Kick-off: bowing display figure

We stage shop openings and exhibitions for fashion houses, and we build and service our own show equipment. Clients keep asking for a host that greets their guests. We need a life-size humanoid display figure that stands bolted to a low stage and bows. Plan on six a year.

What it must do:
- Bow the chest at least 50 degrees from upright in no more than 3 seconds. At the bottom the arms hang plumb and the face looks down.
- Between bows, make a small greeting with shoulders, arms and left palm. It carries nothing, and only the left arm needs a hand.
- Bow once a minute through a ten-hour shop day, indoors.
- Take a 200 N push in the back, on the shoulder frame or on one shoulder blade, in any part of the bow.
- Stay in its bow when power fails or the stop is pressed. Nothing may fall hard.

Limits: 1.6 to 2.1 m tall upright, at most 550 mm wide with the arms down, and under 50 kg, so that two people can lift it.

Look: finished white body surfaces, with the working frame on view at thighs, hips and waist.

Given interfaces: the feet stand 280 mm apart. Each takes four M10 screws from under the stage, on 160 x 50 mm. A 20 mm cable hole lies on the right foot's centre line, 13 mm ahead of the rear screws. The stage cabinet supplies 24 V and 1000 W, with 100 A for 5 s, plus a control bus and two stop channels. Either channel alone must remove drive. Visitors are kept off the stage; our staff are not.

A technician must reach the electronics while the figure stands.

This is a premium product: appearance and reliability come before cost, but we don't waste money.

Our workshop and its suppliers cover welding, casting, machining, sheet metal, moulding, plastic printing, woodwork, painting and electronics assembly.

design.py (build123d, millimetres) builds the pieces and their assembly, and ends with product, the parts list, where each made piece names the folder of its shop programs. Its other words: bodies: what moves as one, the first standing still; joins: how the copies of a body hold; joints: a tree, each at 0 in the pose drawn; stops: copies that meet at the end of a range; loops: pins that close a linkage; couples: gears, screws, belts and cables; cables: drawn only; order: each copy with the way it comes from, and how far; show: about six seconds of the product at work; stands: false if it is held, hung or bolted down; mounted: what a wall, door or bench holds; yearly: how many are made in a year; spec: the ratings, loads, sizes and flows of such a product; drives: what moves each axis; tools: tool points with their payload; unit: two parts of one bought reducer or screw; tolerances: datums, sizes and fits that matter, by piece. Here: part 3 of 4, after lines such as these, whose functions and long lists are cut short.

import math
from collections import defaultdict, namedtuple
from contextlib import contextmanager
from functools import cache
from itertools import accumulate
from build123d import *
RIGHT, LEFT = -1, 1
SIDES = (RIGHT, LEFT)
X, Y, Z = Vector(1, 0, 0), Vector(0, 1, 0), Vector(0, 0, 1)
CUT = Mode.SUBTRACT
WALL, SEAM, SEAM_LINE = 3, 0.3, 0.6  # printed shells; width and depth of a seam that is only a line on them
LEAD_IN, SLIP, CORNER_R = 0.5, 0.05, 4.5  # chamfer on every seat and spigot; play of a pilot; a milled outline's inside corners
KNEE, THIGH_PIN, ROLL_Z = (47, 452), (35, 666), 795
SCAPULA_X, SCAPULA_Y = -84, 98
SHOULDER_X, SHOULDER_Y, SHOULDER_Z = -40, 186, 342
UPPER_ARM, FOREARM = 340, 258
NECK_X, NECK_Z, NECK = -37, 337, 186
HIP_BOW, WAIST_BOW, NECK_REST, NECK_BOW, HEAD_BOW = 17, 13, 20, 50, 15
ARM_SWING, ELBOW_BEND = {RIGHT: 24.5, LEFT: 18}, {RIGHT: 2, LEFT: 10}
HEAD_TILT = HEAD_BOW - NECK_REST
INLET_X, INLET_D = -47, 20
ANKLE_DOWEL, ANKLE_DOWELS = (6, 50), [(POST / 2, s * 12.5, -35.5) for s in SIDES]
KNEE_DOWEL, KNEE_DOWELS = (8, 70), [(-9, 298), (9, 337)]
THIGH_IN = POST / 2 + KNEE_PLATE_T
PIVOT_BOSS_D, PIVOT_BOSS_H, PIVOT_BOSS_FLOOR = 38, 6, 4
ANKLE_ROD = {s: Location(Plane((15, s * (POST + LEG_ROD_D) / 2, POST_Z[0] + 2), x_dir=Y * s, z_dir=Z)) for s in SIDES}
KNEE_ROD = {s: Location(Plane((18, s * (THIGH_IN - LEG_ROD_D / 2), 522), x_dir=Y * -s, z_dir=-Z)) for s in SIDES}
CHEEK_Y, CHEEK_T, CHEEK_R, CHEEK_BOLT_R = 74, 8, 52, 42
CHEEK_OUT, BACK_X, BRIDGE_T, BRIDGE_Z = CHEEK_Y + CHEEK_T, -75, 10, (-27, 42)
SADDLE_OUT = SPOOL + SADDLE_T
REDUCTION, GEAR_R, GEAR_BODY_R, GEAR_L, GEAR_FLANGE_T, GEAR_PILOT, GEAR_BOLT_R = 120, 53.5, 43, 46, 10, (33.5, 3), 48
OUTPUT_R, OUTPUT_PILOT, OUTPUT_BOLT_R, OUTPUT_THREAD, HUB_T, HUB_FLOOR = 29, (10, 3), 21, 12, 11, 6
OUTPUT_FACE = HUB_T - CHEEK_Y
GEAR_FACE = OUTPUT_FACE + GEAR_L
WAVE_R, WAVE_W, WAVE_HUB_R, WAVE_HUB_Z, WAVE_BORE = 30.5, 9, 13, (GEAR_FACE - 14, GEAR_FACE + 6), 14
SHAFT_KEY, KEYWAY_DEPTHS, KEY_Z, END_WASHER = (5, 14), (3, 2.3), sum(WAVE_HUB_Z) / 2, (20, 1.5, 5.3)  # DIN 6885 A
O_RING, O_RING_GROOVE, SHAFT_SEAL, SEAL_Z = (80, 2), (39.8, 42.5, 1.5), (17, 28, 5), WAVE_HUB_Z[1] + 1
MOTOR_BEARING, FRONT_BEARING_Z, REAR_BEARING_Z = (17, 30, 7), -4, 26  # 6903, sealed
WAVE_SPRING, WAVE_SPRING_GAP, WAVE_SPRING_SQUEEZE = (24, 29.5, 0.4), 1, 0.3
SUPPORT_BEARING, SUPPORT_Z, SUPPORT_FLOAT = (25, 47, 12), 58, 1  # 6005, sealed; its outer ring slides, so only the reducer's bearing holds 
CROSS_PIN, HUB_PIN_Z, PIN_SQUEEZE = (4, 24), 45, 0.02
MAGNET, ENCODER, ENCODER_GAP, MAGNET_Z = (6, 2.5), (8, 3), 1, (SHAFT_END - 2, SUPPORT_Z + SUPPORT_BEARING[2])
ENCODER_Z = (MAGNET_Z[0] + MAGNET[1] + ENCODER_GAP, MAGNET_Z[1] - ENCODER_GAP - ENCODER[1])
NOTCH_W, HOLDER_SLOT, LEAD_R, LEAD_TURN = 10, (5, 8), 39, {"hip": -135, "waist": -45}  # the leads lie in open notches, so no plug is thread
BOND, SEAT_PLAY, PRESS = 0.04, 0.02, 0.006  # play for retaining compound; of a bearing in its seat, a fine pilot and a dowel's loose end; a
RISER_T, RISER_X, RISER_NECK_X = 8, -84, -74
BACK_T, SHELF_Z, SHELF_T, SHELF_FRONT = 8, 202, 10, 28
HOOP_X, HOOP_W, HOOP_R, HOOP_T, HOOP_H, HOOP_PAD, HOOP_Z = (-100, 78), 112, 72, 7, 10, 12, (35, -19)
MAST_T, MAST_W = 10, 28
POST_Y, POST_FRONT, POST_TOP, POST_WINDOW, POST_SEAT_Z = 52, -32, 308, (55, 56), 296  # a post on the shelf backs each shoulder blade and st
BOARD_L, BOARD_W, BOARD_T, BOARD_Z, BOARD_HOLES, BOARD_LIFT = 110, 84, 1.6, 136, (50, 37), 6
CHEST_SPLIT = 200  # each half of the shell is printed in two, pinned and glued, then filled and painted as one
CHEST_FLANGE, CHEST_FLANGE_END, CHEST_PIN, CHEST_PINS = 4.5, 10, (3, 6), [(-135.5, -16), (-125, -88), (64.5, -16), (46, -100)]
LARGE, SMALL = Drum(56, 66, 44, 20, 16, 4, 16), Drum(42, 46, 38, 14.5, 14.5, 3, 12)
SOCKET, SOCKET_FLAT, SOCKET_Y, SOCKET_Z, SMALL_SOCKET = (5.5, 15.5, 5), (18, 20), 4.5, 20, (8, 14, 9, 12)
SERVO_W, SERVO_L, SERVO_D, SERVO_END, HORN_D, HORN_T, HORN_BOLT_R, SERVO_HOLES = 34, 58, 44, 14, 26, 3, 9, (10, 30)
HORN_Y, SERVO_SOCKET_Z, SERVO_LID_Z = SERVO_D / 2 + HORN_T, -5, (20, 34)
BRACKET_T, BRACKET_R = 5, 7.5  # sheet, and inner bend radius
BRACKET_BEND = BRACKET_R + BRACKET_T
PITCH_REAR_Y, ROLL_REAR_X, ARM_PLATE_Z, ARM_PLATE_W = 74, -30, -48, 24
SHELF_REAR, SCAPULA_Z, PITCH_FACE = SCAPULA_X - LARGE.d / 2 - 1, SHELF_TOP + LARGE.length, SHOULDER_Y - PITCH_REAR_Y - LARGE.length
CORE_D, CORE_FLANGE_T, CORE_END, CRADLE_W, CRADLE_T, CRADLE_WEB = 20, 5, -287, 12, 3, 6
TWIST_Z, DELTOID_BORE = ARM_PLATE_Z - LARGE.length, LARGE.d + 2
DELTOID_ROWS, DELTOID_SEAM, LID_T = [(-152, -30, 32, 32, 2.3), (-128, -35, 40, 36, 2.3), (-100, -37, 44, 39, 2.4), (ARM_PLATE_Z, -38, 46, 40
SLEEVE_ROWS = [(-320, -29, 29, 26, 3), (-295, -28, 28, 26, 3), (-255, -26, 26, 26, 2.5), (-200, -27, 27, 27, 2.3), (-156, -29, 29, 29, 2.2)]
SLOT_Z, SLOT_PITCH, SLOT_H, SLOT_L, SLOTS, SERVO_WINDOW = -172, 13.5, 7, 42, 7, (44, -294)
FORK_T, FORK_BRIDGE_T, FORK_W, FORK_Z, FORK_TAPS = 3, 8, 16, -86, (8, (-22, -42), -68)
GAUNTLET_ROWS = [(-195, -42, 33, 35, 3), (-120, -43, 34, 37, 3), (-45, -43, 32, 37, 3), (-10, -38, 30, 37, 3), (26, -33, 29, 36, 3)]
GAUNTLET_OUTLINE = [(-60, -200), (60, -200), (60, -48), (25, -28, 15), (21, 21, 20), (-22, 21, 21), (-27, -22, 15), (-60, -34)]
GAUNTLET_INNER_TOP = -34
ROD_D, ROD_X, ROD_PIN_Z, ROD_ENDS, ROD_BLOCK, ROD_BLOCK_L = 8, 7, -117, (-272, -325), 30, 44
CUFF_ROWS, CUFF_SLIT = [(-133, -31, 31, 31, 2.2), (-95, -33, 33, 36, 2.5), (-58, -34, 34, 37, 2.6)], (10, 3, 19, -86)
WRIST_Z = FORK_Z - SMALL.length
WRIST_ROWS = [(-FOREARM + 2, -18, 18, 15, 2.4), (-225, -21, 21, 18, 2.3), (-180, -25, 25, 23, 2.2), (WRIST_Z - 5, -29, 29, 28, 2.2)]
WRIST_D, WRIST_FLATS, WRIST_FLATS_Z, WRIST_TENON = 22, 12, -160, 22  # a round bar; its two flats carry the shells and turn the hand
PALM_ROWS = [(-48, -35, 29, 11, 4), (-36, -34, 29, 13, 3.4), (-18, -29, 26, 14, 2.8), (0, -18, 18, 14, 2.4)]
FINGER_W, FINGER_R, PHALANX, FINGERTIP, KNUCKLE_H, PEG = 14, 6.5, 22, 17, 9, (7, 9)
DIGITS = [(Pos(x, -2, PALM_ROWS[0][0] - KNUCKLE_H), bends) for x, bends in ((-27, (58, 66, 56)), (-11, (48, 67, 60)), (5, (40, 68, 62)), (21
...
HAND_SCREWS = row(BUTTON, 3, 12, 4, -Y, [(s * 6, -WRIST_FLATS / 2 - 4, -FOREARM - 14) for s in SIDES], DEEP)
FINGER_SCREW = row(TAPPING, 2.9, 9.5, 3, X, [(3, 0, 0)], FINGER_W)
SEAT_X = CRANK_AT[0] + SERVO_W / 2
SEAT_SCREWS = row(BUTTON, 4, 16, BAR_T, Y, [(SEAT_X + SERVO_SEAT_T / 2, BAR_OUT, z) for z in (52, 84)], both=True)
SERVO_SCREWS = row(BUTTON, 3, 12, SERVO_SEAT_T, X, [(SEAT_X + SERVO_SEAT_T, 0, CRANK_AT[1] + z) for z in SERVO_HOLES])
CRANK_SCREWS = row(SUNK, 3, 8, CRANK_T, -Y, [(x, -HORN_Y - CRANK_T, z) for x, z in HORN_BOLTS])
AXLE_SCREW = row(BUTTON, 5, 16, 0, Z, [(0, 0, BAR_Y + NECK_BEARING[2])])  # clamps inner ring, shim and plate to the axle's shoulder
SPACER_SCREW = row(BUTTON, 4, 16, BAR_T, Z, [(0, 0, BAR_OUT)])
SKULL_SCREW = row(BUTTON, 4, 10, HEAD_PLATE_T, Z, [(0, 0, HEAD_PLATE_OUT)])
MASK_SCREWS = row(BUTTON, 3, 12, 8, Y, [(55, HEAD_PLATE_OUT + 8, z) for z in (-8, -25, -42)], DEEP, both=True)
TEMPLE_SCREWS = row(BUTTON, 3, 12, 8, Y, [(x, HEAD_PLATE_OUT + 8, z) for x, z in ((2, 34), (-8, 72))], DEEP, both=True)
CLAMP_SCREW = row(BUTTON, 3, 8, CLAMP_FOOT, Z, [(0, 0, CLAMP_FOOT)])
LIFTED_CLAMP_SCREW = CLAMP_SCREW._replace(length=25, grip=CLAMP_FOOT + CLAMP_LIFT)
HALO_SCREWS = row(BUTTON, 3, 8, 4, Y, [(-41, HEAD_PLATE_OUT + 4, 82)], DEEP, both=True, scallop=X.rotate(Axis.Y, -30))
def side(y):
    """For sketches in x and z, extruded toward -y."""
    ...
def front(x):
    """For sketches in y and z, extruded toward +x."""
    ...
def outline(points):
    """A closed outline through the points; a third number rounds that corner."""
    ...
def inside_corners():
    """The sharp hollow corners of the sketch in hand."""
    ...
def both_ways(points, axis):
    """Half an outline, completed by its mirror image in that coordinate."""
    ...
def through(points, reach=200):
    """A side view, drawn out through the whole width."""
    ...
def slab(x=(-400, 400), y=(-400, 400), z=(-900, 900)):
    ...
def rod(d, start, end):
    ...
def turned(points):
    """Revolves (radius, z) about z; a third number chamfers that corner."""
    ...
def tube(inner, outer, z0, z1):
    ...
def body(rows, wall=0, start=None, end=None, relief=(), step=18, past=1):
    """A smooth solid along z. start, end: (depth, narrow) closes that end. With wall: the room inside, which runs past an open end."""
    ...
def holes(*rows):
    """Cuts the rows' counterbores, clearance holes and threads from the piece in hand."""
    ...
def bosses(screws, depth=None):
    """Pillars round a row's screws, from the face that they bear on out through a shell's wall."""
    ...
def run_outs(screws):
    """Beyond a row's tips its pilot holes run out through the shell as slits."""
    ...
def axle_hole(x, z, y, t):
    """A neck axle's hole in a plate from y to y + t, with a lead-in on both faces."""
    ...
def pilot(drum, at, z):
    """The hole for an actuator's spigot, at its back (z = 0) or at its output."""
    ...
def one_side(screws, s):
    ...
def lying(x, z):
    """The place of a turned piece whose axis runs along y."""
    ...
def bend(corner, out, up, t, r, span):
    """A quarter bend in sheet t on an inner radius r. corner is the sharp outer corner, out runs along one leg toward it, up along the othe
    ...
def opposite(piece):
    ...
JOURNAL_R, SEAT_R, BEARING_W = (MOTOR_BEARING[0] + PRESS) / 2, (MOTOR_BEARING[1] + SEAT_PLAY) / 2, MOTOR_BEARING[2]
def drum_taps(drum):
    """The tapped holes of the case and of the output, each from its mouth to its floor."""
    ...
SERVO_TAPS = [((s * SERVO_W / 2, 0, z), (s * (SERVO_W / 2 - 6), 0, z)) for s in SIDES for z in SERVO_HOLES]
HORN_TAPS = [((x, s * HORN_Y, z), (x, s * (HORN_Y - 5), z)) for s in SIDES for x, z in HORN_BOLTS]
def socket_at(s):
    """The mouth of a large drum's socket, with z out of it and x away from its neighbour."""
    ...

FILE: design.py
# Shoulders


@cache
def make_left_scapula_bracket():
    t, r = BRACKET_T, LARGE.d / 2
    inner, rear, nose = PITCH_REAR_Y - t, SCAPULA_X - 24, SHOULDER_X + r
    with BuildPart() as part:
        with BuildSketch(Plane.XY.offset(SCAPULA_Z)):
            add(outline([(rear, inner + BRACKET_BEND), (nose, inner + BRACKET_BEND), (nose, 96, 5), (SCAPULA_X + 12, SCAPULA_Y + 24, 20), (rear, SCAPULA_Y + 24, 22)]))
        extrude(amount=t)
        add(bend((0, inner, SCAPULA_Z), -Y, Z, t, BRACKET_R, (-nose, -rear)))
        with BuildSketch(side(PITCH_REAR_Y)):
            add(outline([(rear, SCAPULA_Z + BRACKET_BEND), (nose, SCAPULA_Z + BRACKET_BEND), (nose, SHOULDER_Z + r, r), (SHOULDER_X - r + 8, SHOULDER_Z + r, r), (rear, SCAPULA_Z + 22, 5)]))
        extrude(amount=t)
        add([pilot(LARGE, SCAPULA_DRUM[LEFT], LARGE.length), pilot(LARGE, PITCH_DRUM[LEFT], 0)], mode=CUT)
        holes(ahead(LARGE, SCAPULA_DRUM[LEFT], t), behind(LARGE, PITCH_DRUM[LEFT], t))
    return part.part


def make_right_scapula_bracket():
    return opposite(make_left_scapula_bracket())


def make_roll_bracket():
    t, r = BRACKET_T, 24
    with BuildPart() as part:
        with BuildSketch(side(PITCH_FACE)):
            add(outline(both_ways([(ROLL_REAR_X + BRACKET_R, r), (r, r, r - 1)], 1)))
        extrude(amount=t)
        add(bend((ROLL_REAR_X - t, PITCH_FACE, 0), -X, -Y, t, BRACKET_R, (-r, r)))
        with BuildSketch(front(ROLL_REAR_X - t)):
            add(outline(both_ways([(PITCH_FACE - BRACKET_BEND, r), (-r, r, 12)], 1)))
        extrude(amount=t)
        add([pilot(LARGE, PITCH_OUTPUT, LARGE.length), pilot(LARGE, ROLL_DRUM, 0)], mode=CUT)
        holes(ahead(LARGE, PITCH_OUTPUT, t), behind(LARGE, ROLL_DRUM, t))
    return part.part


def make_arm_bracket():
    t, face, w = BRACKET_T, ROLL_REAR_X + LARGE.length, ARM_PLATE_W
    with BuildPart() as part:
        with BuildSketch(Plane.XY.offset(ARM_PLATE_Z)):
            add(outline(both_ways([(ROLL_REAR_X - 2, w, 8), (face - BRACKET_R, w)], 1)))
        extrude(amount=t)
        add(bend((face + t, 0, ARM_PLATE_Z), X, Z, t, BRACKET_R, (-w, w)))
        with BuildSketch(front(face)):
            add(outline(both_ways([(w, ARM_PLATE_Z + BRACKET_BEND), (w, w, w - 1)], 0)))
        extrude(amount=t)
        add([pilot(LARGE, ROLL_DRUM, LARGE.length), pilot(LARGE, TWIST_DRUM, 0)], mode=CUT)
        holes(ahead(LARGE, ROLL_DRUM, t), behind(LARGE, TWIST_DRUM, t), LID_SCREWS)
    return part.part


# Upper arms


@cache
def deltoid_shell():
    with BuildPart() as room:
        add(body(DELTOID_ROWS, WALL))
        add(slab(z=(ARM_PLATE_Z - LID_T, 0)) - tube(0, DELTOID_BORE / 2, -200, 10), mode=CUT)
        add(bosses(DELTOID_SCREWS, DEEP), mode=CUT)
    with BuildPart() as part:
        add(body(DELTOID_ROWS))
        add(room.part, mode=CUT)
        with BuildSketch(front(-LARGE.d / 2 + WALL)):
            with Locations((0, ARM_PLATE_Z - SOCKET_Z)):
                RectangleRounded(SOCKET_FLAT[0] + 2, SOCKET_FLAT[1] + 1, 2)  # window for the twist actuator's plug
        extrude(amount=-20, mode=CUT)
        holes(DELTOID_SCREWS, LID_SCREWS)
        add(run_outs(DELTOID_SCREWS), mode=CUT)
    return part.part


def make_front_deltoid_shell():
    with BuildPart() as part:
        add(deltoid_shell())
        add(slab((DELTOID_SEAM, 100)), mode=Mode.INTERSECT)
    return part.part


def make_rear_deltoid_shell():
    with BuildPart() as part:
        add(deltoid_shell())
        add(slab((-100, DELTOID_SEAM)), mode=Mode.INTERSECT)
        add(slab((0, 100), [s * (DELTOID_BORE / 2 - 0.2) for s in SIDES], (ARM_PLATE_Z - LID_T - 1, 0)), mode=CUT)
    return part.part


def make_arm_core():
    under, recess = TWIST_Z - CORE_FLANGE_T, LARGE.pilot / 2 + SLIP
    with BuildPart() as part:
        add(turned([(0, CORE_END), (CORE_D / 2, CORE_END, LEAD_IN), (CORE_D / 2, under), (LARGE.flange / 2, under), (LARGE.flange / 2, TWIST_Z, LEAD_IN), (recess, TWIST_Z, LEAD_IN), (recess, TWIST_Z - 3), (0, TWIST_Z - 3)]))
        holes(ahead(LARGE, TWIST_DRUM, CORE_FLANGE_T), CORE_SCREWS, CORE_DOWELS, radial(SLEEVE_SCREWS, 2))
    return part.part


def make_arm_sleeve():
    with BuildPart() as room:
        add(body(SLEEVE_ROWS, WALL))
        add(bosses(SLEEVE_SCREWS), mode=CUT)
    with BuildPart() as part:
        add(body(SLEEVE_ROWS))
        add(room.part, mode=CUT)
        add(slab((SEAM / 2, 100)), mode=Mode.INTERSECT)
        with BuildSketch(side(50)):
            with Locations(*[(0, SLOT_Z - k * SLOT_PITCH) for k in range(SLOTS)]):
                RectangleRounded(SLOT_L, SLOT_H, 2)
            with Locations((0, SERVO_WINDOW[1])):
                RectangleRounded(SERVO_WINDOW[0], 60, 2, align=(Align.CENTER, Align.MAX))
        extrude(amount=100, mode=CUT)
        holes(SLEEVE_SCREWS)
    return part.part


def make_elbow_cradle():
    inner, out, tip = SERVO_W / 2 + SLIP / 2, SERVO_W / 2 + CRADLE_T, SERVO_HOLES[0] - UPPER_ARM - 6
    with BuildPart() as part:
        with BuildSketch(side(CRADLE_W)):
            add(outline(both_ways([(out, CORE_END, 3), (out, tip), (inner + 1, tip), (inner, tip + 2), (inner, CORE_END - CRADLE_WEB, CORNER_R)], 0)))
        extrude(amount=2 * CRADLE_W)
        holes(CORE_SCREWS, CORE_DOWELS, moved(CRADLE_SCREWS, ELBOW_AT))
    return part.part


# Forearms and the hand


def make_fork_cheek():
    with BuildPart() as part:
        with BuildSketch(side(-HORN_Y)):
            add(outline(both_ways([(FORK_W, FORK_Z), (FORK_W, FORK_W - 1, FORK_W - 1)], 0)))
        extrude(amount=FORK_T)
        holes(FORK_SCREWS, FORK_BRIDGE_SCREWS, GAUNTLET_SCREWS, CUFF_SCREWS)
    return part.part


def make_fork_bridge():
    with BuildPart() as part:
        with BuildSketch(Plane.XY.offset(FORK_Z)):
            Rectangle(2 * FORK_W, 2 * HORN_Y)
        extrude(amount=FORK_BRIDGE_T)
        add(pilot(SMALL, WRIST_DRUM, 0), mode=CUT)
        holes(FORK_BRIDGE_SCREWS, behind(SMALL, WRIST_DRUM, FORK_BRIDGE_T))
    return part.part


def make_rod_block():
    r, mouth = ROD_D / 2 + SLIP, FORK_Z - ROD_BLOCK_L
    with BuildPart() as part:
        with BuildSketch(Plane.XY.offset(FORK_Z)):
            Rectangle(ROD_BLOCK, ROD_BLOCK)
        extrude(amount=-ROD_BLOCK_L)
        add([turned([(0, mouth), (r + LEAD_IN, mouth), (r, mouth + LEAD_IN), (r, FORK_Z), (0, FORK_Z)]).moved(Pos(s * ROD_X, 0, 0)) for s in SIDES], mode=CUT)
        add([rod(CLEARANCE[3], (s * ROD_X, -50, ROD_PIN_Z), (s * ROD_X, 50, ROD_PIN_Z)) for s in SIDES], mode=CUT)
        holes(behind(SMALL, WRIST_DRUM, FORK_BRIDGE_T))
    return part.part


def wrist_rod(end):
    with BuildPart() as part:
        add(turned([(0, end), (ROD_D / 2, end, LEAD_IN), (ROD_D / 2, FORK_Z, LEAD_IN), (0, FORK_Z)]))
        add(rod(3, (0, -10, ROD_PIN_Z), (0, 10, ROD_PIN_Z)), mode=CUT)
    return part.part


def make_short_wrist_rod():
    return wrist_rod(ROD_ENDS[0])


def make_long_wrist_rod():
    return wrist_rod(ROD_ENDS[1])


@cache
def gauntlet_shell():
    floor = GAUNTLET_ROWS[0][0]
    with BuildPart() as room:
        add(body(GAUNTLET_ROWS, WALL))
        add(slab(z=(floor - 5, floor + WALL)).cut(*[rod(ROD_D + 0.6, (s * ROD_X, 0, floor - 10), (s * ROD_X, 0, floor + 10)) for s in SIDES]), mode=CUT)
        add(bosses(GAUNTLET_SCREWS) + bosses(EDGE_SCREWS, DEEP) + bosses(ROD_SCREWS, 6), mode=CUT)
    with BuildPart() as part:
        add(body(GAUNTLET_ROWS))
        add(room.part, mode=CUT)
        holes(GAUNTLET_SCREWS, EDGE_SCREWS, ROD_SCREWS._replace(nut=True, grip=8))
    return part.part


def make_outer_forearm_shell():
    with BuildPart() as part:
        add(gauntlet_shell())
        add(through(GAUNTLET_OUTLINE, 30).moved(Pos(0, -30, 0)), mode=Mode.INTERSECT)
    return part.part


def make_inner_forearm_shell():
    with BuildPart() as part:
        add(gauntlet_shell())
        add(slab(y=(0, 100), z=(-300, GAUNTLET_INNER_TOP)), mode=Mode.INTERSECT)
    return part.part


def half_shell(rows, screws):
    with BuildPart() as room:
        add(body(rows, WALL))
        add(bosses(screws), mode=CUT)
    with BuildPart() as part:
        add(body(rows))
        add(room.part, mode=CUT)
        add(slab(y=(-100, -SEAM / 2)), mode=Mode.INTERSECT)
        holes(screws)
    return part.part


def make_cuff_shell():
    shell = half_shell(CUFF_ROWS, CUFF_SCREWS)
    with BuildPart() as part:
        add(shell)
        with BuildSketch(side(0)):
            with Locations(CUFF_SLIT[2:]):
                SlotOverall(*CUFF_SLIT[:2])
        extrude(amount=60, mode=CUT)
    return part.part


def make_wrist_shell():
    return half_shell(WRIST_ROWS, WRIST_SCREWS)


def make_wrist_core():
    r, under, end, recess = WRIST_D / 2, WRIST_Z - CORE_FLANGE_T, -FOREARM - WRIST_TENON, SMALL.pilot / 2 + SLIP
    with BuildPart() as part:
        add(turned([(0, end), (r, end, 1), (r, under, LEAD_IN), (SMALL.flange / 2, under), (SMALL.flange / 2, WRIST_Z, LEAD_IN), (recess, WRIST_Z), (recess, WRIST_Z - 3), (0, WRIST_Z - 3)]))
        add([slab(y=(s * WRIST_FLATS / 2, s * WRIST_D), z=(end, WRIST_FLATS_Z)) for s in SIDES], mode=CUT)
        add([tube(0, screws.d / 2, -2 * WRIST_FLATS, 0).moved(seat) for screws in (WRIST_SCREWS, HAND_SCREWS) for seat in screws.seats], mode=CUT)  # tapped through
        holes(ahead(SMALL, WRIST_DRUM, CORE_FLANGE_T))
    return part.part


def peg(play=0):
    half = PEG[0] / 2 + play
    return slab((-half, half), (-half, half), (KNUCKLE_H - 1, KNUCKLE_H + PEG[1] + 5 * play))


def make_hand():
    thumb = DIGITS[-1][0]
    with BuildPart() as part:
        add(body(PALM_ROWS, step=7))
        add(tube(0, FINGER_R + 2, KNUCKLE_H, KNUCKLE_H + 2 * PEG[1]).moved(thumb))  # the ball of the thumb
        add(tube(0, FINGER_R + 3.5, -KNUCKLE_H, KNUCKLE_H).moved(thumb), mode=CUT)
        add([peg(0.1).moved(root) for root, _ in DIGITS], mode=CUT)
        with BuildSketch():
            Circle((WRIST_D + SEAM) / 2)
            Rectangle(2 * WRIST_D, WRIST_FLATS + SEAM, mode=Mode.INTERSECT)
        extrude(amount=-WRIST_TENON, mode=CUT)
        holes(moved(HAND_SCREWS._replace(nut=True), Pos(0, 0, FOREARM)))
    return part.part


def lap(s, z):
    """The half that a link gives up to its neighbour at the pivot z."""
    return slab((0, s * FINGER_W), z=(z - FINGER_R - SEAM, z + FINGER_R + SEAM))


def finger_link(length):
    """From its pivot, which runs along x, down to the middle of its other end."""
    with BuildPart() as part:
        with BuildSketch(front(-FINGER_W / 2)):
            SlotCenterPoint((0, -length / 2), (0, 0), 2 * FINGER_R)
        extrude(amount=FINGER_W)
        fillet(faces().filter_by(Axis.X).edges(), 2.5)
    return part.part


def make_knuckle():
    link = finger_link(PHALANX).moved(Pos(0, 0, PHALANX))
    with BuildPart() as part:
        add(link)
        add([slab(z=(KNUCKLE_H, 100)), lap(1, 0)], mode=CUT)
        add(peg())
        chamfer(edges().group_by(Axis.Z)[-1], LEAD_IN)
        holes(FINGER_SCREW)
    return part.part


def make_phalanx():
    link = finger_link(PHALANX)
    with BuildPart() as part:
        add(link)
        add([lap(-1, 0), lap(1, -PHALANX)], mode=CUT)
        holes(FINGER_SCREW, moved(FINGER_SCREW, Pos(0, 0, -PHALANX)))
    return part.part


def make_fingertip():
    link = finger_link(FINGERTIP)
    with BuildPart() as part:
        add(link)
        add(lap(-1, 0), mode=CUT)
        holes(FINGER_SCREW)
    return part.part


# Neck


def bearing_seat(x, z):
    """The seat of a neck bearing in a right-hand bar, open toward the middle."""
    r, land, floor = NECK_SEAT_D / 2, NECK_BEARING[1] / 2 - 1.5, -BAR_Y - NECK_BEARING[2]
    return turned([(0, -BAR_Y), (r + LEAD_IN, -BAR_Y), (r, -BAR_Y - LEAD_IN), (r, floor), (land, floor), (land, -BAR_OUT), (0, -BAR_OUT)]).moved(lying(x, z))


def neck_bar(rooted):
    with BuildPart() as part:
        with BuildSketch(side(-BAR_Y)):
            add(outline(both_ways([(BAR_W, 0 if rooted else BAR_START, 2), (BAR_W, NECK)], 0)))
            add(outline(KEEL))
            with Locations((0, NECK)):
                Circle(BAR_END_R)
            if rooted:
                Circle(ROOT_R)
                add(outline(GUSSET))
                SlotCenterPoint((STOP_PIN_AT.X / 2, STOP_PIN_AT.Z / 2), (0, 0), 2 * BAR_W)
            fillet(inside_corners(), CORNER_R)
            if rooted:
                with Locations(LEAD_SLOT_AT):
                    SlotOverall(*LEAD_SLOT, rotation=90, mode=CUT)
        extrude(amount=BAR_T)
        add(bearing_seat(0, NECK), mode=CUT)
        holes(SEAT_SCREWS, moved(SPACER_SCREW, lying(*BAR_SPACER) * FLIP_X))
        if rooted:
            add(pilot(LARGE, NECK_OUTPUT, LARGE.length), mode=CUT)
            holes(ahead(LARGE, NECK_OUTPUT, BAR_T), STOP_PIN)
    return part.part


def make_right_neck_bar():
    return neck_bar(True)


def make_left_neck_bar():
    return opposite(neck_bar(False))


def make_push_rod():
    reach = (NECK - CRANK_AT[1]) / 2
    with BuildPart() as part:
        with BuildSketch(side(-BAR_Y)):
            Rectangle(2 * ROD_W, 2 * reach)
            with Locations((0, reach), (0, -reach)):
                Circle(BAR_END_R - 1)
            fillet(inside_corners(), CORNER_R)
        extrude(amount=BAR_T)
        add([bearing_seat(0, reach), bearing_seat(0, -reach)], mode=CUT)
        holes(moved(SPACER_SCREW, ACROSS * FLIP_X))
    return part.part


def make_servo_seat():
    with BuildPart() as part:
        add(slab((SEAT_X, SEAT_X + SERVO_SEAT_T), (-BAR_Y, BAR_Y), SERVO_SEAT_Z))
        holes(SEAT_SCREWS, SERVO_SCREWS, moved(CLAMP_SCREW._replace(length=CLAMP_FOOT + SERVO_SEAT_T), NECK_CLAMP))
    return part.part


def make_crank():
    with BuildPart() as part:
        with BuildSketch(side(-HORN_Y)):
            add(outline(both_ways([(-CRANK - CRANK_R[1], CRANK_R[1] - 1, CRANK_R[1] - 1), (CRANK_R[0], CRANK_R[0] + 2, CRANK_R[0] - 1)], 1)))
        extrude(amount=CRANK_T)
        add(axle_hole(-CRANK, 0, -HORN_Y - CRANK_T, CRANK_T), mode=CUT)
        holes(CRANK_SCREWS)
    return part.part


def make_neck_axle():
    r, journal, end = AXLE_D / 2, (NECK_BEARING[0] - SEAT_PLAY) / 2, BAR_Y + NECK_BEARING[2] - 0.5
    with BuildPart() as part:
        add(turned(both_ways([(0, -end), (journal, -end, LEAD_IN), (journal, -HORN_Y), (r, -HORN_Y, 0.3)], 1)))
        holes(AXLE_SCREW, moved(AXLE_SCREW, FLIP_X))
    return part.part


def make_axle_shim():
    with BuildPart() as part:
        add(tube(NECK_BEARING[0] / 2 + SLIP, AXLE_SHIM_D / 2, 0, BAR_Y - HEAD_PLATE_OUT))
    return part.part


def spacer(half, screw):
    with BuildPart() as part:
        add(turned([(0, -half), (SPACER_D / 2, -half, LEAD_IN), (SPACER_D / 2, half, LEAD_IN), (0, half)]))
        holes(screw, moved(screw, FLIP_X))
    return part.part


def make_neck_spacer():
    return spacer(BAR_Y, SPACER_SCREW)


def make_skull_spacer():
    return spacer(HEAD_PLATE_Y, SKULL_SCREW)


# Head

LEVER_AT = (-LEVER * math.cos(math.radians(HEAD_TILT)), -LEVER * math.sin(math.radians(HEAD_TILT)))


def make_skull_plate():
    with BuildPart() as part:
        with BuildSketch(side(-HEAD_PLATE_Y)):
            add(outline(HEAD_PLATE))
            add([outline(window) for window in HEAD_WINDOWS], mode=CUT)
        extrude(amount=HEAD_PLATE_T)
        add([axle_hole(*at, -HEAD_PLATE_OUT, HEAD_PLATE_T) for at in ((0, 0), LEVER_AT)], mode=CUT)
        holes(MASK_SCREWS, TEMPLE_SCREWS, HALO_SCREWS._replace(scallop=False), *[moved(SKULL_SCREW, lying(*at) * FLIP_X) for at in HEAD_SPACERS])
    return part.part

def ear():
    with BuildPart() as part:
        with BuildSketch(side(EAR_Y[1])):
            with Locations(EAR_AT):
                Ellipse(*EAR_SIZE, rotation=12)
        extrude(amount=EAR_Y[1] - EAR_Y[0])
        fillet(edges().group_by(Axis.Y)[-1], 2)
        with BuildSketch(side(EAR_Y[1])):
            with Locations(EAR_AT):
                Ellipse(EAR_SIZE[0] - 4, EAR_SIZE[1] - 4, rotation=12)
        extrude(amount=2.5, mode=CUT)
        add(rod(11, (EAR_AT[0] + 3, EAR_Y[1] - 6, EAR_AT[1] - 6), (EAR_AT[0] + 3, EAR_Y[1], EAR_AT[1] - 6)), mode=CUT)
    return part.part


def make_face_mask():
    with BuildPart() as room:
        add(body(HEAD_ROWS[1:-1], WALL + 0.5, relief=SOCKETS + CHIN_CREASE, step=6, past=0))
        add(bosses(MASK_SCREWS), mode=CUT)
    with BuildPart() as part:
        add(body(HEAD_ROWS, relief=FACE_RELIEF, step=3.5))
        add(room.part, mode=CUT)
        add(through(MASK_OUTLINE), mode=Mode.INTERSECT)
        add([ear(), opposite(ear())])
        with BuildSketch(front(90)):
            with Locations(*[(s * EYE_AT[0], EYE_AT[1]) for s in SIDES]):
                Ellipse(*EYE_SIZE)
        extrude(amount=50, mode=CUT)
        holes(MASK_SCREWS)
    return part.part


@cache
def make_right_temple_plate():
    screws = one_side(TEMPLE_SCREWS, RIGHT)
    with BuildPart() as room:
        add(body(HEAD_ROWS[4:], WALL, step=10))
        add(bosses(screws), mode=CUT)
    with BuildPart() as part:
        add(body(HEAD_ROWS[4:], step=10))
        add(room.part, mode=CUT)
        add(through(TEMPLE, 50).moved(Pos(0, -50 - HEAD_PLATE_OUT, 0)), mode=Mode.INTERSECT)
        holes(screws)
    return part.part


def make_left_temple_plate():
    return opposite(make_right_temple_plate())


def make_skull_hoop():
    with BuildPart() as room:
        add(body(HALO_ROWS, HALO_WALL, step=10))
        add(bosses(HALO_SCREWS), mode=CUT)
    with BuildPart() as part:
        add(body(HALO_ROWS, step=10))
        add(room.part, mode=CUT)
        add(through(HALO), mode=Mode.INTERSECT)
        add(slab(y=(-BAR_OUT - 6, BAR_OUT + 6), z=(-100, 30)), mode=CUT)  # room for the push rods
        holes(HALO_SCREWS._replace(scallop=False))
    return part.part


# Standard parts


@cache
def make_screw(kind, d, length):
    r = d / 2
    with BuildPart() as part:
        shank = [(0, -length), (r, -length, 0.12 * d)]
        if kind == CAP:
            top, head = d, [(r, 0), (CAP_HEAD[d] / 2, 0), (CAP_HEAD[d] / 2, d, 0.1 * d)]
        elif kind == BUTTON:
            rim, top = BUTTON_HEAD[d][0] / 2, BUTTON_HEAD[d][1]
            head = [(r, 0), (rim, 0), (rim, 0.15 * top), (0.8 * rim, 0.7 * top), (0.5 * rim, top)]
        elif kind == SUNK:
            top, head = 0, [(r, -0.62 * d), (1.12 * d, 0)]
        else:
            shank, top, head = [(0, -length), (0.3, -length), (r, 2.3 - length)], 2.4, [(r, 0), (2.75, 0), (2.75, 1.4), (1.8, 2.4)]
        add(turned([*shank, *head, (0, top)]))
        with BuildSketch(Plane.XY.offset(top)):
            RegularPolygon(KEY[d] / 2 * (1.2 if kind == CAP and d < 10 else 1), 6, major_radius=False)
        extrude(amount=-0.4 * d, mode=CUT)
    return part.part


def make_lock_nut(d):
    flats, hexagon, high = NUT[d]
    with BuildPart() as part:
        with BuildSketch():
            RegularPolygon(flats / 2, 6, major_radius=False)
        extrude(amount=hexagon)
        add(turned([(0, 0), (0.6 * flats, 0, 0.1 * flats), (0.6 * flats, hexagon, 0.1 * flats), (0, hexagon)]), mode=Mode.INTERSECT)
        add(turned([(0, hexagon), (0.47 * flats, hexagon), (0.4 * flats, high), (0, high)]))
        Hole(d / 2)
    return part.part


# What each piece is: how it is drawn, and what it is made of or bought as

ALU, SHEET, PLASTIC = "aluminium 6061-T6", "aluminium 5052-H32", "PETG"
GREY, BLACK, WHITE, BARE = "#77797b anodised aluminium", "#1d1e20 anodised aluminium", "#ecebe6 paint", "aluminium"
MADE = {}
for material, finish, names in (
    ("mild steel S235", "black paint", "Sole plate"),
    (ALU, BLACK, "Ankle block, Shin post, Knee strut, Pin cap, Hip bridge, Deck, Driver plate, Band riser, Back plate, Shoulder shelf, Neck mast, Neck stop, Right neck bar, Left neck bar, Push rod, Servo seat, Crank, Neck spacer, Skull spacer, Skull plate, Arm core, Elbow cradle, Shoulder post"),
    (ALU, GREY, "Left knee plate, Right knee plate, Left thigh plate, Right thigh plate, Pivot boss, Hip ear, Front hip ear, Hip hanger, Hip cheek, Saddle, Output hub, Motor housing, End cover, Bearing carrier, Column, Spine plate, Fork bridge"),
    (ALU, WHITE, "Rib hoop"),  # metal under the paint, to bear a hand's weight
    (ALU, BARE, "Leg pin, Bearing shield, Encoder holder, Rod block, Wrist core"),
    ("stainless steel 303", "stainless steel", "Rotor shaft, Neck axle, Leg rod, Short wrist rod, Long wrist rod"),  # the shaft leaves its encoder magnet's field alone
    (SHEET, BLACK, "Left scapula bracket, Right scapula bracket, Roll bracket, Arm bracket"),
    (SHEET, GREY, "Fork cheek"),
    ("resin", WHITE, "Heel cap, Right instep cover, Left instep cover, Right toe cap, Left toe cap, Lower shin shell, Middle shin shell, Upper shin shell, Lower calf shell, Middle calf shell, Upper calf shell, Knee cap, Thigh cover, "
     "Front deltoid shell, Rear deltoid shell, Arm sleeve, Inner forearm shell, Cuff shell, Wrist shell, Right temple plate, Left temple plate, Back hatch"),
    (PLASTIC, WHITE, "Front band, Rear band, Crest band, Right flank, Left flank, Right yoke, Left yoke, Outer forearm shell, Face mask, Skull hoop"),  # too large for the resin vat
    (PLASTIC, "black plastic", "Cable duct"),
    ("resin", "#e6dfd0 plastic", "Hand, Knuckle, Phalanx, Fingertip"),
    ("FR4", "green", "Power board"),
):
    MADE |= {name: {"folder": name.lower().replace(" ", "_"), "material": material, "finish": finish} for name in names.split(", ")}


def tapped(d, taps, male=False):
    return [{"male": male, "d": d, "pitch": PITCH[d], "from": a, "to": b} for a, b in taps]


def bought(name, finish, grams, material="steel", **more):
    return {"bought": name, "finish": finish, "material": material, "grams": grams, **more}


REDUCER = f"strain wave reducer unit CSG-25-{REDUCTION}-2UH, {REDUCTION}:1, with Oldham coupling, crossed-roller bearing and lip seal, 140 Nm average, 217 Nm peak"
MOTOR = "frameless brushless motor 85 x 13, 24 V 200 W, 1.4 Nm"
BRAKE = "spring-applied brake 24 V 8 W, 1.5 Nm"
LARGE_NAME = "servo actuator 56 mm, 24 V 40 W, strain wave 100:1, crossed rollers for 40 Nm of tilt, with motor encoder, absolute output encoder and bus driver"
SMALL_NAME = "servo actuator 42 mm, 24 V 15 W, strain wave 100:1, with motor encoder, absolute output encoder and bus driver"
SERVO_NAME = "bus servo 34 x 58 x 44, 24 V 30 W, 272:1, with absolute output encoder"
BOUGHT = {
    "Reducer ring": bought(REDUCER, "#85878a steel", 950),
    "Reducer output": bought(REDUCER, "#85878a steel", 370, threads=tapped(8, [((x, y, z), (x, y, z + OUTPUT_THREAD)) for x, y, z in circle(OUTPUT_BOLT_R, 8, OUTPUT_FACE)])),
    "Wave generator": bought(REDUCER, "steel", 180),
    "Shaft key": bought("parallel key 5 x 5 x 14, DIN 6885 A", "steel", 2.5),
    "End washer": bought("wide washer 5.3 x 20 x 1.5", "zinc steel", 3.4),
    "O-ring": {"bought": "ORING 80x2", "material": "rubber NBR"},
    "Shaft seal": bought("radial shaft seal 17 x 28 x 5, NBR", "black rubber", 3, "rubber NBR"),
    "Wave spring": bought("wave washer for a 30 mm bearing, 24 x 29.5 x 0.4, 1.9 high when free, 70 N at 1", "blackened steel", 0.7, "spring steel", flexible=True),
    "Stator": bought(MOTOR, "copper", 290),
    "Rotor": bought(MOTOR, "steel", 110),
    "Brake": bought(BRAKE, "blackened steel", 170),
    "Brake hub": bought(BRAKE, "steel", 25),
    "Servo driver": bought("two-axis servo driver 24 V 2 x 20 A, fused, with encoder inputs, two-channel safe torque off and safe brake outputs", "black plastic", 120, ALU),
    **dict.fromkeys(("Motor encoder", "Joint encoder"), bought("absolute magnetic encoder 8 x 3 mm, 12 bit, 5 V, with lead and plug", "black plastic", 0.4, "PA6")),
    "Magnet": {"bought": "MAGNET 6x2.5"},  # magnetised across its diameter
    "Cross pin": bought("slotted spring pin 4 x 24, ISO 8752", "blackened steel", 1.4),
    "Ankle dowel": {"bought": "ISO2338 6x50"},
    "Knee dowel": {"bought": "ISO2338 8x70"},
    "Dowel 3x6": {"bought": "ISO2338 3x6"},
    "Axle shim": bought("shim ring 8 x 10 x 1", "steel", 0.2),
    "Neck buffer": bought("rubber buffer sleeve 8 x 12 x 10, 90 Shore A", "black rubber", 0.8, "rubber"),
    "Scapula bumper": bought("self-adhesive polyurethane bumper 12.7 x 3.5, 70 Shore A", "black rubber", 0.5, "rubber"),
    "Lead bush": bought("split oval cable bush for a 15 x 10 slot", "black rubber", 0.3, "rubber"),
    "Angled plug": bought("angled cable plug XT30 2+2, 15 A and 30 A peak, with a signal pair", "black plastic", 3, "PA6"),
    "Straight plug": bought("straight cable plug XT30 2+2, 15 A and 30 A peak, with a signal pair", "black plastic", 3, "PA6"),
    "Board spacer": bought("nylon spacer 6 x 3.2 x 6", "white plastic", 0.2, "PA6"),
    "Clamp spacer": bought("nylon spacer 6 x 3.2 x 18", "black plastic", 0.4, "PA6"),
    "Clamp standoff": bought("steel hex standoff M3 x 35, male and female", "blackened steel", 7, threads=tapped(3, [((0, 0, 0), (0, 0, -CLAMP_SCREW.length))])
                             + tapped(3, [((0, 0, -STANDOFF[1]), (0, 0, -STANDOFF[1] - STANDOFF_STUD))], male=True)),
    "Large cable clamp": bought("nylon P-clip for a 12 mm bundle, M3", "black plastic", 0.8, "PA6"),
    "Small cable clamp": bought("nylon P-clip for a 6.5 mm bundle, M3", "black plastic", 0.5, "PA6"),
    "Inlet": bought("keyed panel socket 20 mm, 2 poles of 24 V 50 A and 6 for signals", "black plastic", 25, "PA6"),
    "Large actuator": bought(LARGE_NAME, "aluminium", 450, ALU, threads=tapped(4, drum_taps(LARGE)[0])),
    "Large actuator output": bought(LARGE_NAME, "blackened steel", 90, threads=tapped(4, drum_taps(LARGE)[1])),
    "Small actuator": bought(SMALL_NAME, "aluminium", 180, ALU, threads=tapped(3, drum_taps(SMALL)[0])),
    "Small actuator output": bought(SMALL_NAME, "blackened steel", 50, threads=tapped(3, drum_taps(SMALL)[1])),
    "Servo": bought(SERVO_NAME, "black plastic", 150, ALU, threads=tapped(3, SERVO_TAPS)),
    "Servo horn": bought(SERVO_NAME, "aluminium", 20, ALU, threads=tapped(3, HORN_TAPS)),
    **{f"{use} bearing {ring} ring": {"bought": f"BEARING {number}"} for use, number in (("Motor", 6903), ("Support", 6005), ("Neck", 688)) for ring in ("inner", "outer")},
}

# Where each copy sits, on which body, and when it goes in

PLACES, BODIES, JOINS, DRIVE_PARTS = defaultdict(list), defaultdict(list), [], {}
STEPS = [[]]
HAND = {RIGHT: "right", LEFT: "left"}


def toward(at, way):
    return (at * Pos(way)).position - at.position


def copy(piece, on, at):
    PLACES[piece].append(at)
    BODIES[on].append(name := f"{piece}-{len(PLACES[piece])}")
    return name


def fit(names, way, travel=60):
    STEPS[-1].append({"put": names, "from": way, "travel": travel})
    return names


def put(piece, on, at, way, travel=60):
    """One copy, brought in from that way of its own frame."""
    return fit([copy(piece, on, at)], toward(at, way), travel)[0]


@contextmanager
def bench(name, way, travel=150):
    """What is put in here is built aside first."""
    STEPS.append([])
    yield
    steps = STEPS.pop()
    STEPS[-1].append({"group": name, "steps": steps})
    fit([f"@{name}"], way, travel)


def screw(screws, on, at):
    piece, ways = f"{screws.kind} {'' if screws.kind == TAPPING else 'M'}{screws.d:g}x{screws.length:g}", defaultdict(list)
    BOUGHT[piece] = {"bought": f"{STANDARD[screws.kind]}{screws.d:g}x{screws.length:g}", "finish": "blackened steel"}
    for seat in screws.seats:
        ways[tuple(round(v, 5) for v in toward(at * seat, Z))].append(copy(piece, on, at * seat))
    for way, names in ways.items():
        fit(names, way, screws.length + 10)
    for seat in screws.seats if screws.nut else ():
        BOUGHT[f"Lock nut M{screws.d}"] = {"bought": f"ISO7040 M{screws.d}"}
        put(f"Lock nut M{screws.d}", on, at * seat * Pos(0, 0, -screws.grip) * FLIP_X, Z, 20)


def join(how, a, b):
    JOINS.append([a, b, how])


def dowel(dowels, on, at, into):
    piece = f"{DOWEL} {dowels.d}x{dowels.length}"
    BOUGHT[piece] = {"bought": f"ISO2338 {dowels.d}x{dowels.length}"}
    names = [put(piece, on, at * seat * Pos(0, 0, -dowels.length), Z, 20) for seat in dowels.seats]
    for name in names:
        join("press", name, into)
    return names


def bearing(use, inner_on, outer_on, at, way):
    return fit([copy(f"{use} bearing inner ring", inner_on, at), copy(f"{use} bearing outer ring", outer_on, at)], toward(at, way))


def actuator(joint, drum, on, moves, at, way, turn=0):
    """The case is turned about its axis so that its sockets face the cable."""
    size = "Large" if drum is LARGE else "Small"
    DRIVE_PARTS[joint] = fit([copy(f"{size} actuator", on, at * Rot(0, 0, turn)), copy(f"{size} actuator output", moves, at)], toward(at, way), 90)


def plug_in(joint, on, case_at, s, angled=True):
    join("press", put("Angled plug" if angled else "Straight plug", on, case_at * socket_at(s), Z, 8), DRIVE_PARTS[joint][0])


def servo(joint, on, moves, case_at, horn_at, way):
    DRIVE_PARTS[joint] = fit([copy("Servo", on, case_at), copy("Servo horn", moves, horn_at)], toward(case_at, way), 70)


def clamp(size, on, at, lifted=False):
    if lifted:
        put("Clamp spacer", on, at * Pos(0, 0, -CLAMP_LIFT), Z, 20)
    put(f"{size} cable clamp", on, at, Z, 20)
    screw(LIFTED_CLAMP_SCREW if lifted else CLAMP_SCREW, on, at)


def leg_rod(at):
    put("Leg rod", "legs", at, X)
    screw(LEG_ROD_SCREWS, "legs", at)


def build_leg(s):
    foot, leg, block, on = FOOT[s], LEG[s], FOOT[s] * (WORLD if s == RIGHT else FLIP_Z), "legs"
    with bench(f"{HAND[s]} leg", Z):
        put("Sole plate", on, foot, Z)
        put("Ankle block", on, block, Z)
        screw(SOLE_SCREWS, on, foot)
        if s == RIGHT:
            put("Inlet", on, foot * Pos(INLET_X, 0, 0), Z)
            screw(INLET_SCREWS, on, foot)
        with bench(f"{HAND[s]} post", toward(block, X), 80):
            post = put("Shin post", on, leg, Z, 80)
            for p in ANKLE_DOWELS:
                join("press", put("Ankle dowel", on, block * TILT[RIGHT] * Pos(p) * Rot(0, -90, 0), Z, 70), post)
            for at in KNEE_DOWELS:
                join("press", put("Knee dowel", on, leg * lying(*at) * Pos(0, 0, -THIGH_IN), -Z, 80), post)
        screw(ANKLE_BOLTS, on, block * TILT[RIGHT])
        for at in ANKLE_ROD.values():
            leg_rod(leg * at)
        put("Right instep cover", on, foot, -Y)
        put("Left instep cover", on, foot, Y)
        screw(INSTEP_SCREWS, on, foot)
        screw(ARCH_SCREW, on, foot)
        put("Heel cap", on, foot, -X)
        screw(HEEL_SCREWS, on, foot)
        put(f"{HAND[s].title()} toe cap", on, foot, Z)
        screw(TOE_SCREWS, on, foot)
        put("Left knee plate", on, leg, Y)
        put("Knee strut", on, leg, -Y)
        put("Right knee plate", on, leg, -Y)
        screw(KNEE_BOLTS, on, leg)
        screw(STRUT_SCREWS, on, leg)
        pins = [leg * lying(*at) for at in (KNEE, THIGH_PIN)]
        for pin in pins:
            put("Leg pin", on, pin, Z, 100)
        for t in SIDES:
            with bench(f"{HAND[t]} plate of the {HAND[s]} thigh", toward(leg, Y * t), 60):
                put(f"{HAND[t].title()} thigh plate", on, leg, Y)
                leg_rod(leg * KNEE_ROD[t])
        screw(KNEE_SCREWS, on, leg)
        for turn in (WORLD, FLIP_X):
            knee, thigh = (pin * turn for pin in pins)
            put("Pin cap", on, knee, Z, 20)
            screw(PIN_SCREW, on, knee)
            put("Pivot boss", on, thigh, Z, 20)
            put("Pin cap", on, thigh * Pos(0, 0, PIVOT_BOSS_FLOOR), Z, 20)
            screw(BOSS_SCREW, on, thigh)
        with bench(f"{HAND[s]} rear ear", -X, 80):
            dowel(REST_PIN, on, leg, put("Hip ear", on, leg, Z))
        screw(EAR_SCREWS, on, leg)
        if s == RIGHT:
            clamp("Large", on, leg * THIGH_CLAMP)
        put("Cable duct", on, leg, -X)
        screw(DUCT_SCREWS, on, leg)
        for half, way, screws in (("shin", X, SHIN_SCREWS), ("calf", Z * 0.3 - X, CALF_SCREWS)):
            with bench(f"{HAND[s]} {half} shell", toward(leg, way.normalized())):
                middle = put(f"Middle {half} shell", on, leg, Z)
                join("glue", put(f"Lower {half} shell", on, leg, -Z), middle)
                join("glue", put(f"Upper {half} shell", on, leg, Z), middle)
            screw(screws, on, leg)
        put("Knee cap", on, leg, X)
        screw(KNEE_CAP_SCREWS, on, leg)


def build_trunk_joint(name, stand, output, moves):
    """stand: the frame in which its deck lies above it; output: that of the link which its flange turns."""
    at, out, on, rotor = stand * ACROSS * Rot(0, 0, LEAD_TURN[name]), output * ACROSS, "pelvis", f"{name} rotor"
    along = lambda z: at * Pos(0, 0, z)
    with bench(f"{name} joint", -Y):
        housing = put("Motor housing", on, at, Z)
        stator = put("Stator", on, at, Z)
        with bench(rotor, toward(at, Z), 100):
            shaft, magnets = put("Rotor shaft", rotor, at, Z), put("Rotor", rotor, at, Z)
            front_rings = bearing("Motor", rotor, on, along(FRONT_BEARING_Z), -Z)
            rear_rings = bearing("Motor", rotor, on, along(REAR_BEARING_Z), Z)
        put("Wave spring", on, along(REAR_BEARING_Z + BEARING_W + WAVE_SPRING_GAP), Z)
        put("Bearing shield", on, at, Z)
        screw(SHIELD_SCREWS, on, at)
        put("Brake hub", rotor, at, Z)
        join("press", put("Cross pin", rotor, at * Pos(-CROSS_PIN[1] / 2, 0, HUB_PIN_Z) * Rot(0, 90, 0), Z), shaft)
        put("Brake", on, at, Z)
        screw(BRAKE_SCREWS, on, at)
        join("glue", put("Magnet", rotor, along(MAGNET_Z[0]), Z), shaft)
        with bench(f"{name} cover", toward(at, Z), 60):
            holder = put("Encoder holder", on, at, Z)
            join("glue", put("Motor encoder", on, along(ENCODER_Z[0]), -Z), holder)
            join("glue", put("Joint encoder", on, along(ENCODER_Z[1]), Z), holder)
            cover = put("End cover", on, at, Z)
            support = bearing("Support", on, moves, along(SUPPORT_Z), Z)
        screw(END_SCREWS, on, at)
        join("press", put("Shaft seal", on, along(SEAL_Z), -Z), housing)
        put("Shaft key", rotor, at, X, 10)
        wave = put("Wave generator", rotor, at, -Z)
        put("End washer", rotor, along(WAVE_HUB_Z[0] - END_WASHER[1]), -Z)
        screw(WAVE_SCREW, rotor, at)
        with bench(f"{name} reducer", toward(at, -Z), 60):
            _, flange = fit([copy("Reducer ring", on, at), copy("Reducer output", moves, out)], toward(at, -Z))
            put("O-ring", on, along(GEAR_FACE - O_RING_GROOVE[2] / 2), Z)
        screw(GEAR_SCREWS, on, at)
        with bench(f"{name} hub", toward(at, -Z), 60):
            dowel(one_side(FLANGE_DOWELS, RIGHT), moves, output, put("Output hub", moves, out, -Z))
        screw(HUB_SCREWS, moves, out)
        put("Saddle", on, stand, -Y)
        screw(RING_SCREWS, on, stand)
    screw(SADDLE_SCREWS, on, stand)
    put("Saddle", on, stand * FLIP_Z, -Y)
    screw(RING_SCREWS, on, stand * FLIP_Z)
    screw(SADDLE_SCREWS, on, stand * FLIP_Z)
    with bench(f"{name} carrier", Y, 60):
        carrier = put("Bearing carrier", moves, out, Z)
        join("glue", put("Magnet", moves, out * Pos(0, 0, MAGNET_Z[1]), -Z), carrier)
        dowel(one_side(FLANGE_DOWELS, LEFT), moves, output, carrier)
    for pair in ((stator, housing), (magnets, shaft), (front_rings[1], housing), (holder, cover)):
        join("glue", *pair)
    for pair in ((front_rings[0], shaft), (rear_rings[0], shaft), (support[0], cover)):
        join("press", *pair)
    DRIVE_PARTS[name], DRIVE_PARTS[rotor] = [stator, magnets], [wave, flange]


def build_yoke(plate, bridge, on, at, flange_screws, bridge_screws):
    """The right plate goes on the reducer, the milled bridge sets the left one, and the bearing carrier slides up to it."""
    put(plate, on, at, -Y)
    screw(one_side(flange_screws, RIGHT), on, at)
    put(bridge, on, at, -X)
    screw(one_side(bridge_screws, RIGHT), on, at)
    put(plate, on, at * Pos(0, CHEEK_Y + CHEEK_OUT, 0), Y)
    screw(one_side(bridge_screws, LEFT), on, at)
    screw(one_side(flange_screws, LEFT), on, at)


def build_trunk():
    with bench("hips and waist", Z):
        column = put("Column", "pelvis", PELVIS, Z)
        for name, stand in (("hip", PELVIS), ("waist", PELVIS * UPPER_DECK)):
            dowel(COLUMN_DOWEL, "pelvis", stand, column)
            with bench(f"{name} deck", toward(stand, -Z), 60):
                dowel(radial(SADDLE_DOWELS, 2), "pelvis", stand, put("Deck", "pelvis", stand, -Z))
            screw(COLUMN_SCREWS, "pelvis", stand)
        build_trunk_joint("hip", PELVIS, HIP, "legs")
        build_trunk_joint("waist", PELVIS * UPPER_DECK, CHEST, "chest")
        put("Driver plate", "pelvis", PELVIS, -X)
        screw(DRIVER_PLATE_SCREWS, "pelvis", PELVIS)
        put("Servo driver", "pelvis", PELVIS, -X)
        screw(DRIVER_SCREWS, "pelvis", PELVIS)
        put("Band riser", "pelvis", PELVIS, -Y)
        put("Band riser", "pelvis", PELVIS * Pos(0, 2 * SADDLE_OUT + RISER_T, 0), Y)
        screw(RISER_SCREWS, "pelvis", PELVIS)
        clamp("Large", "pelvis", PELVIS * PELVIS_CLAMP, lifted=True)
        put("Clamp standoff", "pelvis", PELVIS * WAIST_CLAMP, Z, 20)
        clamp("Large", "pelvis", PELVIS * WAIST_CLAMP)
        build_yoke("Hip cheek", "Hip bridge", "legs", HIP, CHEEK_SCREWS, BRIDGE_SCREWS)
        for s in SIDES:
            with bench(f"{HAND[s]} hanger", Y * s, 60):
                dowel(HANGER_DOWELS, "legs", HIP * HANGER_AT[s], put("Hip hanger", "legs", HIP * HANGER_AT[s], -Y))
            screw(HANGER_SCREWS, "legs", HIP * HANGER_AT[s])
    for s in SIDES:
        put("Front hip ear", "legs", LEG[s], X)
        screw(ROLL_BOLT, "legs", LEG[s])
        screw(EAR_BOLTS[s], "legs", LEG[s])
        put("Thigh cover", "legs", LEG[s], X)
        screw(COVER_SCREWS, "legs", LEG[s])
    put("Crest band", "pelvis", PELVIS, -X, 160)
    screw(CREST_SCREWS, "pelvis", PELVIS)
    put("Rear band", "pelvis", PELVIS, -X, 100)
    screw(BAND_SCREWS, "pelvis", PELVIS)
    put("Front band", "pelvis", PELVIS, X, 120)
    screw(BELT_SCREWS, "pelvis", PELVIS)
    screw(BUCKLE_SCREW, "pelvis", PELVIS)
    build_yoke("Spine plate", "Back plate", "chest", CHEST, SPINE_SCREWS, BACK_SCREWS)
    clamp("Large", "chest", CHEST * CHEST_CLAMP)
    for z in sorted(HOOP_Z):
        put("Rib hoop", "chest", CHEST * Pos(0, 0, z), Z, 260)
        screw(HOOP_SCREWS, "chest", CHEST * Pos(0, 0, z))
    with bench("shoulder shelf", toward(CHEST, Z)):
        put("Shoulder shelf", "chest", CHEST, Z)
        for s in SIDES:
            actuator(f"{HAND[s]} scapula", LARGE, "chest", f"{HAND[s]} scapula", CHEST * SCAPULA_DRUM[s], Z, SCAPULA_SOCKET * s)
            screw(behind(LARGE, SCAPULA_DRUM[s] * Rot(0, 0, SCAPULA_SOCKET * s), SHELF_T), "chest", CHEST)
        put("Neck mast", "chest", CHEST, Z)
        screw(MAST_SCREWS, "chest", CHEST)
        put("Neck stop", "chest", CHEST, Z)
        screw(STOP_SCREWS, "chest", CHEST)
        actuator("neck", LARGE, "chest", "neck", CHEST * NECK_DRUM * Rot(0, 0, -NECK_REST - NECK_BOW), Z, NECK_REST + NECK_BOW)
        screw(behind(LARGE, NECK_DRUM, MAST_T), "chest", CHEST)
        build_neck()
        for s in SIDES:
            post = put("Shoulder post", "chest", CHEST * Pos(0, (1 + s) * POST_Y, 0), -X, 100)
            screw(one_side(POST_SCREWS, s), "chest", CHEST)
            join("glue", put("Scapula bumper", "chest", CHEST * BUMPER_AT[s], Z, 10), post)
    screw(SHELF_SCREWS, "chest", CHEST)


def build_back():
    fit([copy("Board spacer", "chest", CHEST * BOARD_AT * Pos(seat.position.X, seat.position.Y, -BOARD_LIFT)) for seat in BOARD_SCREWS.seats], toward(CHEST, -X))
    put("Power board", "chest", CHEST * BOARD_AT, Z, 100)
    screw(BOARD_SCREWS, "chest", CHEST * BOARD_AT)
    put("Back hatch", "chest", CHEST, -X, 100)
    screw(HATCH_SCREWS, "chest", CHEST)

def build_neck():
    neck, crank, rods = NECK_FRAME, NECK_FRAME * HEAD_SERVO, NECK_FRAME * Pos(-LEVER, 0, (NECK + CRANK_AT[1]) / 2)
    pivots = {"crank": (-LEVER, CRANK_AT[1]), "lever": (-LEVER, NECK), "head": (0, NECK)}
    end = lambda name, s: neck * lying(*pivots[name]) * (WORLD if s == LEFT else FLIP_X)
    axle_body = lambda name: "crank" if name == "crank" else "head"

    def shims(s, *names):
        for name in names:
            put("Axle shim", axle_body(name), end(name, s) * Pos(0, 0, HEAD_PLATE_OUT), Z, 20)

    def axle_screws(s, *names):
        for name in names:
            screw(AXLE_SCREW, axle_body(name), end(name, s))

    def with_bearings(piece, on, at, s, names):
        with bench(f"{HAND[s]} {piece.lower()}", toward(neck, Y * s), 60):
            bar = put(piece, on, at, Z)
            for name in names:
                join("glue", bearing("Neck", axle_body(name), on, end(name, s) * Pos(0, 0, BAR_Y), -Z)[1], bar)
            if piece == "Right neck bar":
                join("glue", put("Lead bush", on, at * Location(side(-BAR_OUT)) * Pos(LEAD_SLOT_AT), Z, 20), bar)
                pin, = dowel(STOP_PIN, on, at, bar)
                join("glue", put("Neck buffer", on, at * Pos(STOP_PIN_AT + Y * STOP_Y) * ACROSS, Z, 20), pin)

    with_bearings("Right neck bar", "neck", neck, RIGHT, ["head"])
    screw(ahead(LARGE, NECK_OUTPUT, BAR_T), "neck", neck)
    with bench("head servo", toward(neck, Y), 100):
        put("Servo seat", "neck", neck, X)
        servo("head crank", "neck", "crank", crank, crank, -X)
        screw(SERVO_SCREWS, "neck", neck)
        clamp("Small", "neck", neck * NECK_CLAMP)
        put("Crank", "crank", crank, -Y)
        screw(CRANK_SCREWS, "crank", crank)
        put("Neck axle", "crank", end("crank", LEFT), Z, 80)
        put("Crank", "crank", crank * FLIP_X, -Y)
        screw(CRANK_SCREWS, "crank", crank * FLIP_X)
    screw(one_side(SEAT_SCREWS, RIGHT), "neck", neck)
    put("Neck spacer", "neck", neck * lying(*BAR_SPACER), Z)
    screw(SPACER_SCREW, "neck", neck * lying(*BAR_SPACER) * FLIP_X)
    with bench("skull frame", toward(neck, Y), 100):
        put("Skull plate", "head", HEAD, -Y)
        for name in ("lever", "head"):
            put("Neck axle", "head", end(name, LEFT), Z, 80)
        for at in HEAD_SPACERS:
            put("Skull spacer", "head", HEAD * lying(*at), Z)
            screw(SKULL_SCREW, "head", HEAD * lying(*at) * FLIP_X)
        put("Skull plate", "head", HEAD * Pos(0, HEAD_PLATE_Y + HEAD_PLATE_OUT, 0), Y)
        for at in HEAD_SPACERS:
            screw(SKULL_SCREW, "head", HEAD * lying(*at))
        for s in SIDES:
            shims(s, "head")
    axle_screws(RIGHT, "head")
    with_bearings("Left neck bar", "neck", neck, LEFT, ["head"])
    screw(one_side(SEAT_SCREWS, LEFT), "neck", neck)
    screw(SPACER_SCREW, "neck", neck * lying(*BAR_SPACER))
    axle_screws(LEFT, "head")
    for s, turn in ((RIGHT, WORLD), (LEFT, FLIP_Z)):
        shims(s, "crank", "lever")
        with_bearings("Push rod", "push rods", rods * turn, s, ["crank", "lever"])
        axle_screws(s, "crank", "lever")
        if s == RIGHT:
            put("Neck spacer", "push rods", rods * ACROSS, Z)
        screw(SPACER_SCREW, "push rods", rods * turn * ACROSS * FLIP_X)


def build_shoulder(s):
    hand, arm = HAND[s], ARM[s]
    inward = arm * (WORLD if s == RIGHT else FLIP_X)
    clamp("Small", "chest", CHEST * ARM_CLAMP[s])
    if s == RIGHT:
        clamp("Small", "chest", CHEST * POST_CLAMP, lifted=True)
        plug_in("neck", "chest", CHEST * NECK_DRUM, -1)
        plug_in("neck", "chest", CHEST * NECK_DRUM, 1, angled=False)
    with bench(f"{hand} scapula", toward(CHEST, Z), 100):
        put(f"{hand.title()} scapula bracket", f"{hand} scapula", CHEST, Z)
        actuator(f"{hand} shoulder pitch", LARGE, f"{hand} scapula", f"{hand} shoulder", inward * PITCH_OUTPUT, Z, s * ARM_SWING[s])
        screw(behind(LARGE, PITCH_DRUM[s], BRACKET_T), f"{hand} scapula", CHEST)
    screw(ahead(LARGE, SCAPULA_DRUM[s], BRACKET_T), f"{hand} scapula", CHEST)
    for t in SIDES:
        plug_in(f"{hand} scapula", "chest", CHEST * SCAPULA_DRUM[s] * Rot(0, 0, SCAPULA_SOCKET * s), t)
        plug_in(f"{hand} shoulder pitch", f"{hand} scapula", CHEST * PITCH_DRUM[s], t)
    with bench(f"{hand} chest shell", toward(CHEST, Y * s), 160):
        flank = put(f"{hand.title()} flank", "chest", CHEST, Z)
        for x, y in CHEST_PINS:
            join("glue", put("Dowel 3x6", "chest", CHEST * Pos(x, -s * y, CHEST_SPLIT - CHEST_PIN[1] / 2), Z, 20), flank)
        join("glue", flank, put(f"{hand.title()} yoke", "chest", CHEST, Z))
    screw(one_side(CHEST_SCREWS, s), "chest", CHEST)
    screw(one_side(YOKE_SCREWS, s), "chest", CHEST)
    screw(one_side(BLADE_SCREWS, s), "chest", CHEST)
    put("Roll bracket", f"{hand} shoulder", inward, -Y)
    screw(ahead(LARGE, PITCH_OUTPUT, BRACKET_T), f"{hand} shoulder", inward)
    actuator(f"{hand} shoulder roll", LARGE, f"{hand} shoulder", f"{hand} upper arm", arm * ROLL_DRUM, Z)
    screw(behind(LARGE, ROLL_DRUM, BRACKET_T), f"{hand} shoulder", arm)


def build_hand(wrist):
    on = "left hand"
    with bench("hand", toward(wrist, -Z), 60):
        palm = put("Hand", on, wrist, -Z)
        for k, (root, bends) in enumerate(DIGITS, 1):
            at = wrist * root
            with bench(f"digit {k}", toward(at, -Z), 30):
                join("glue", put("Knuckle", on, at, -Z), palm)
                for piece, angle in zip(["Phalanx"] * (len(bends) - 1) + ["Fingertip"], bends):
                    at *= Rot(-angle, 0, 0)
                    put(piece, on, at, X, 20)
                    screw(FINGER_SCREW, on, at)
                    at *= Pos(0, 0, -PHALANX)
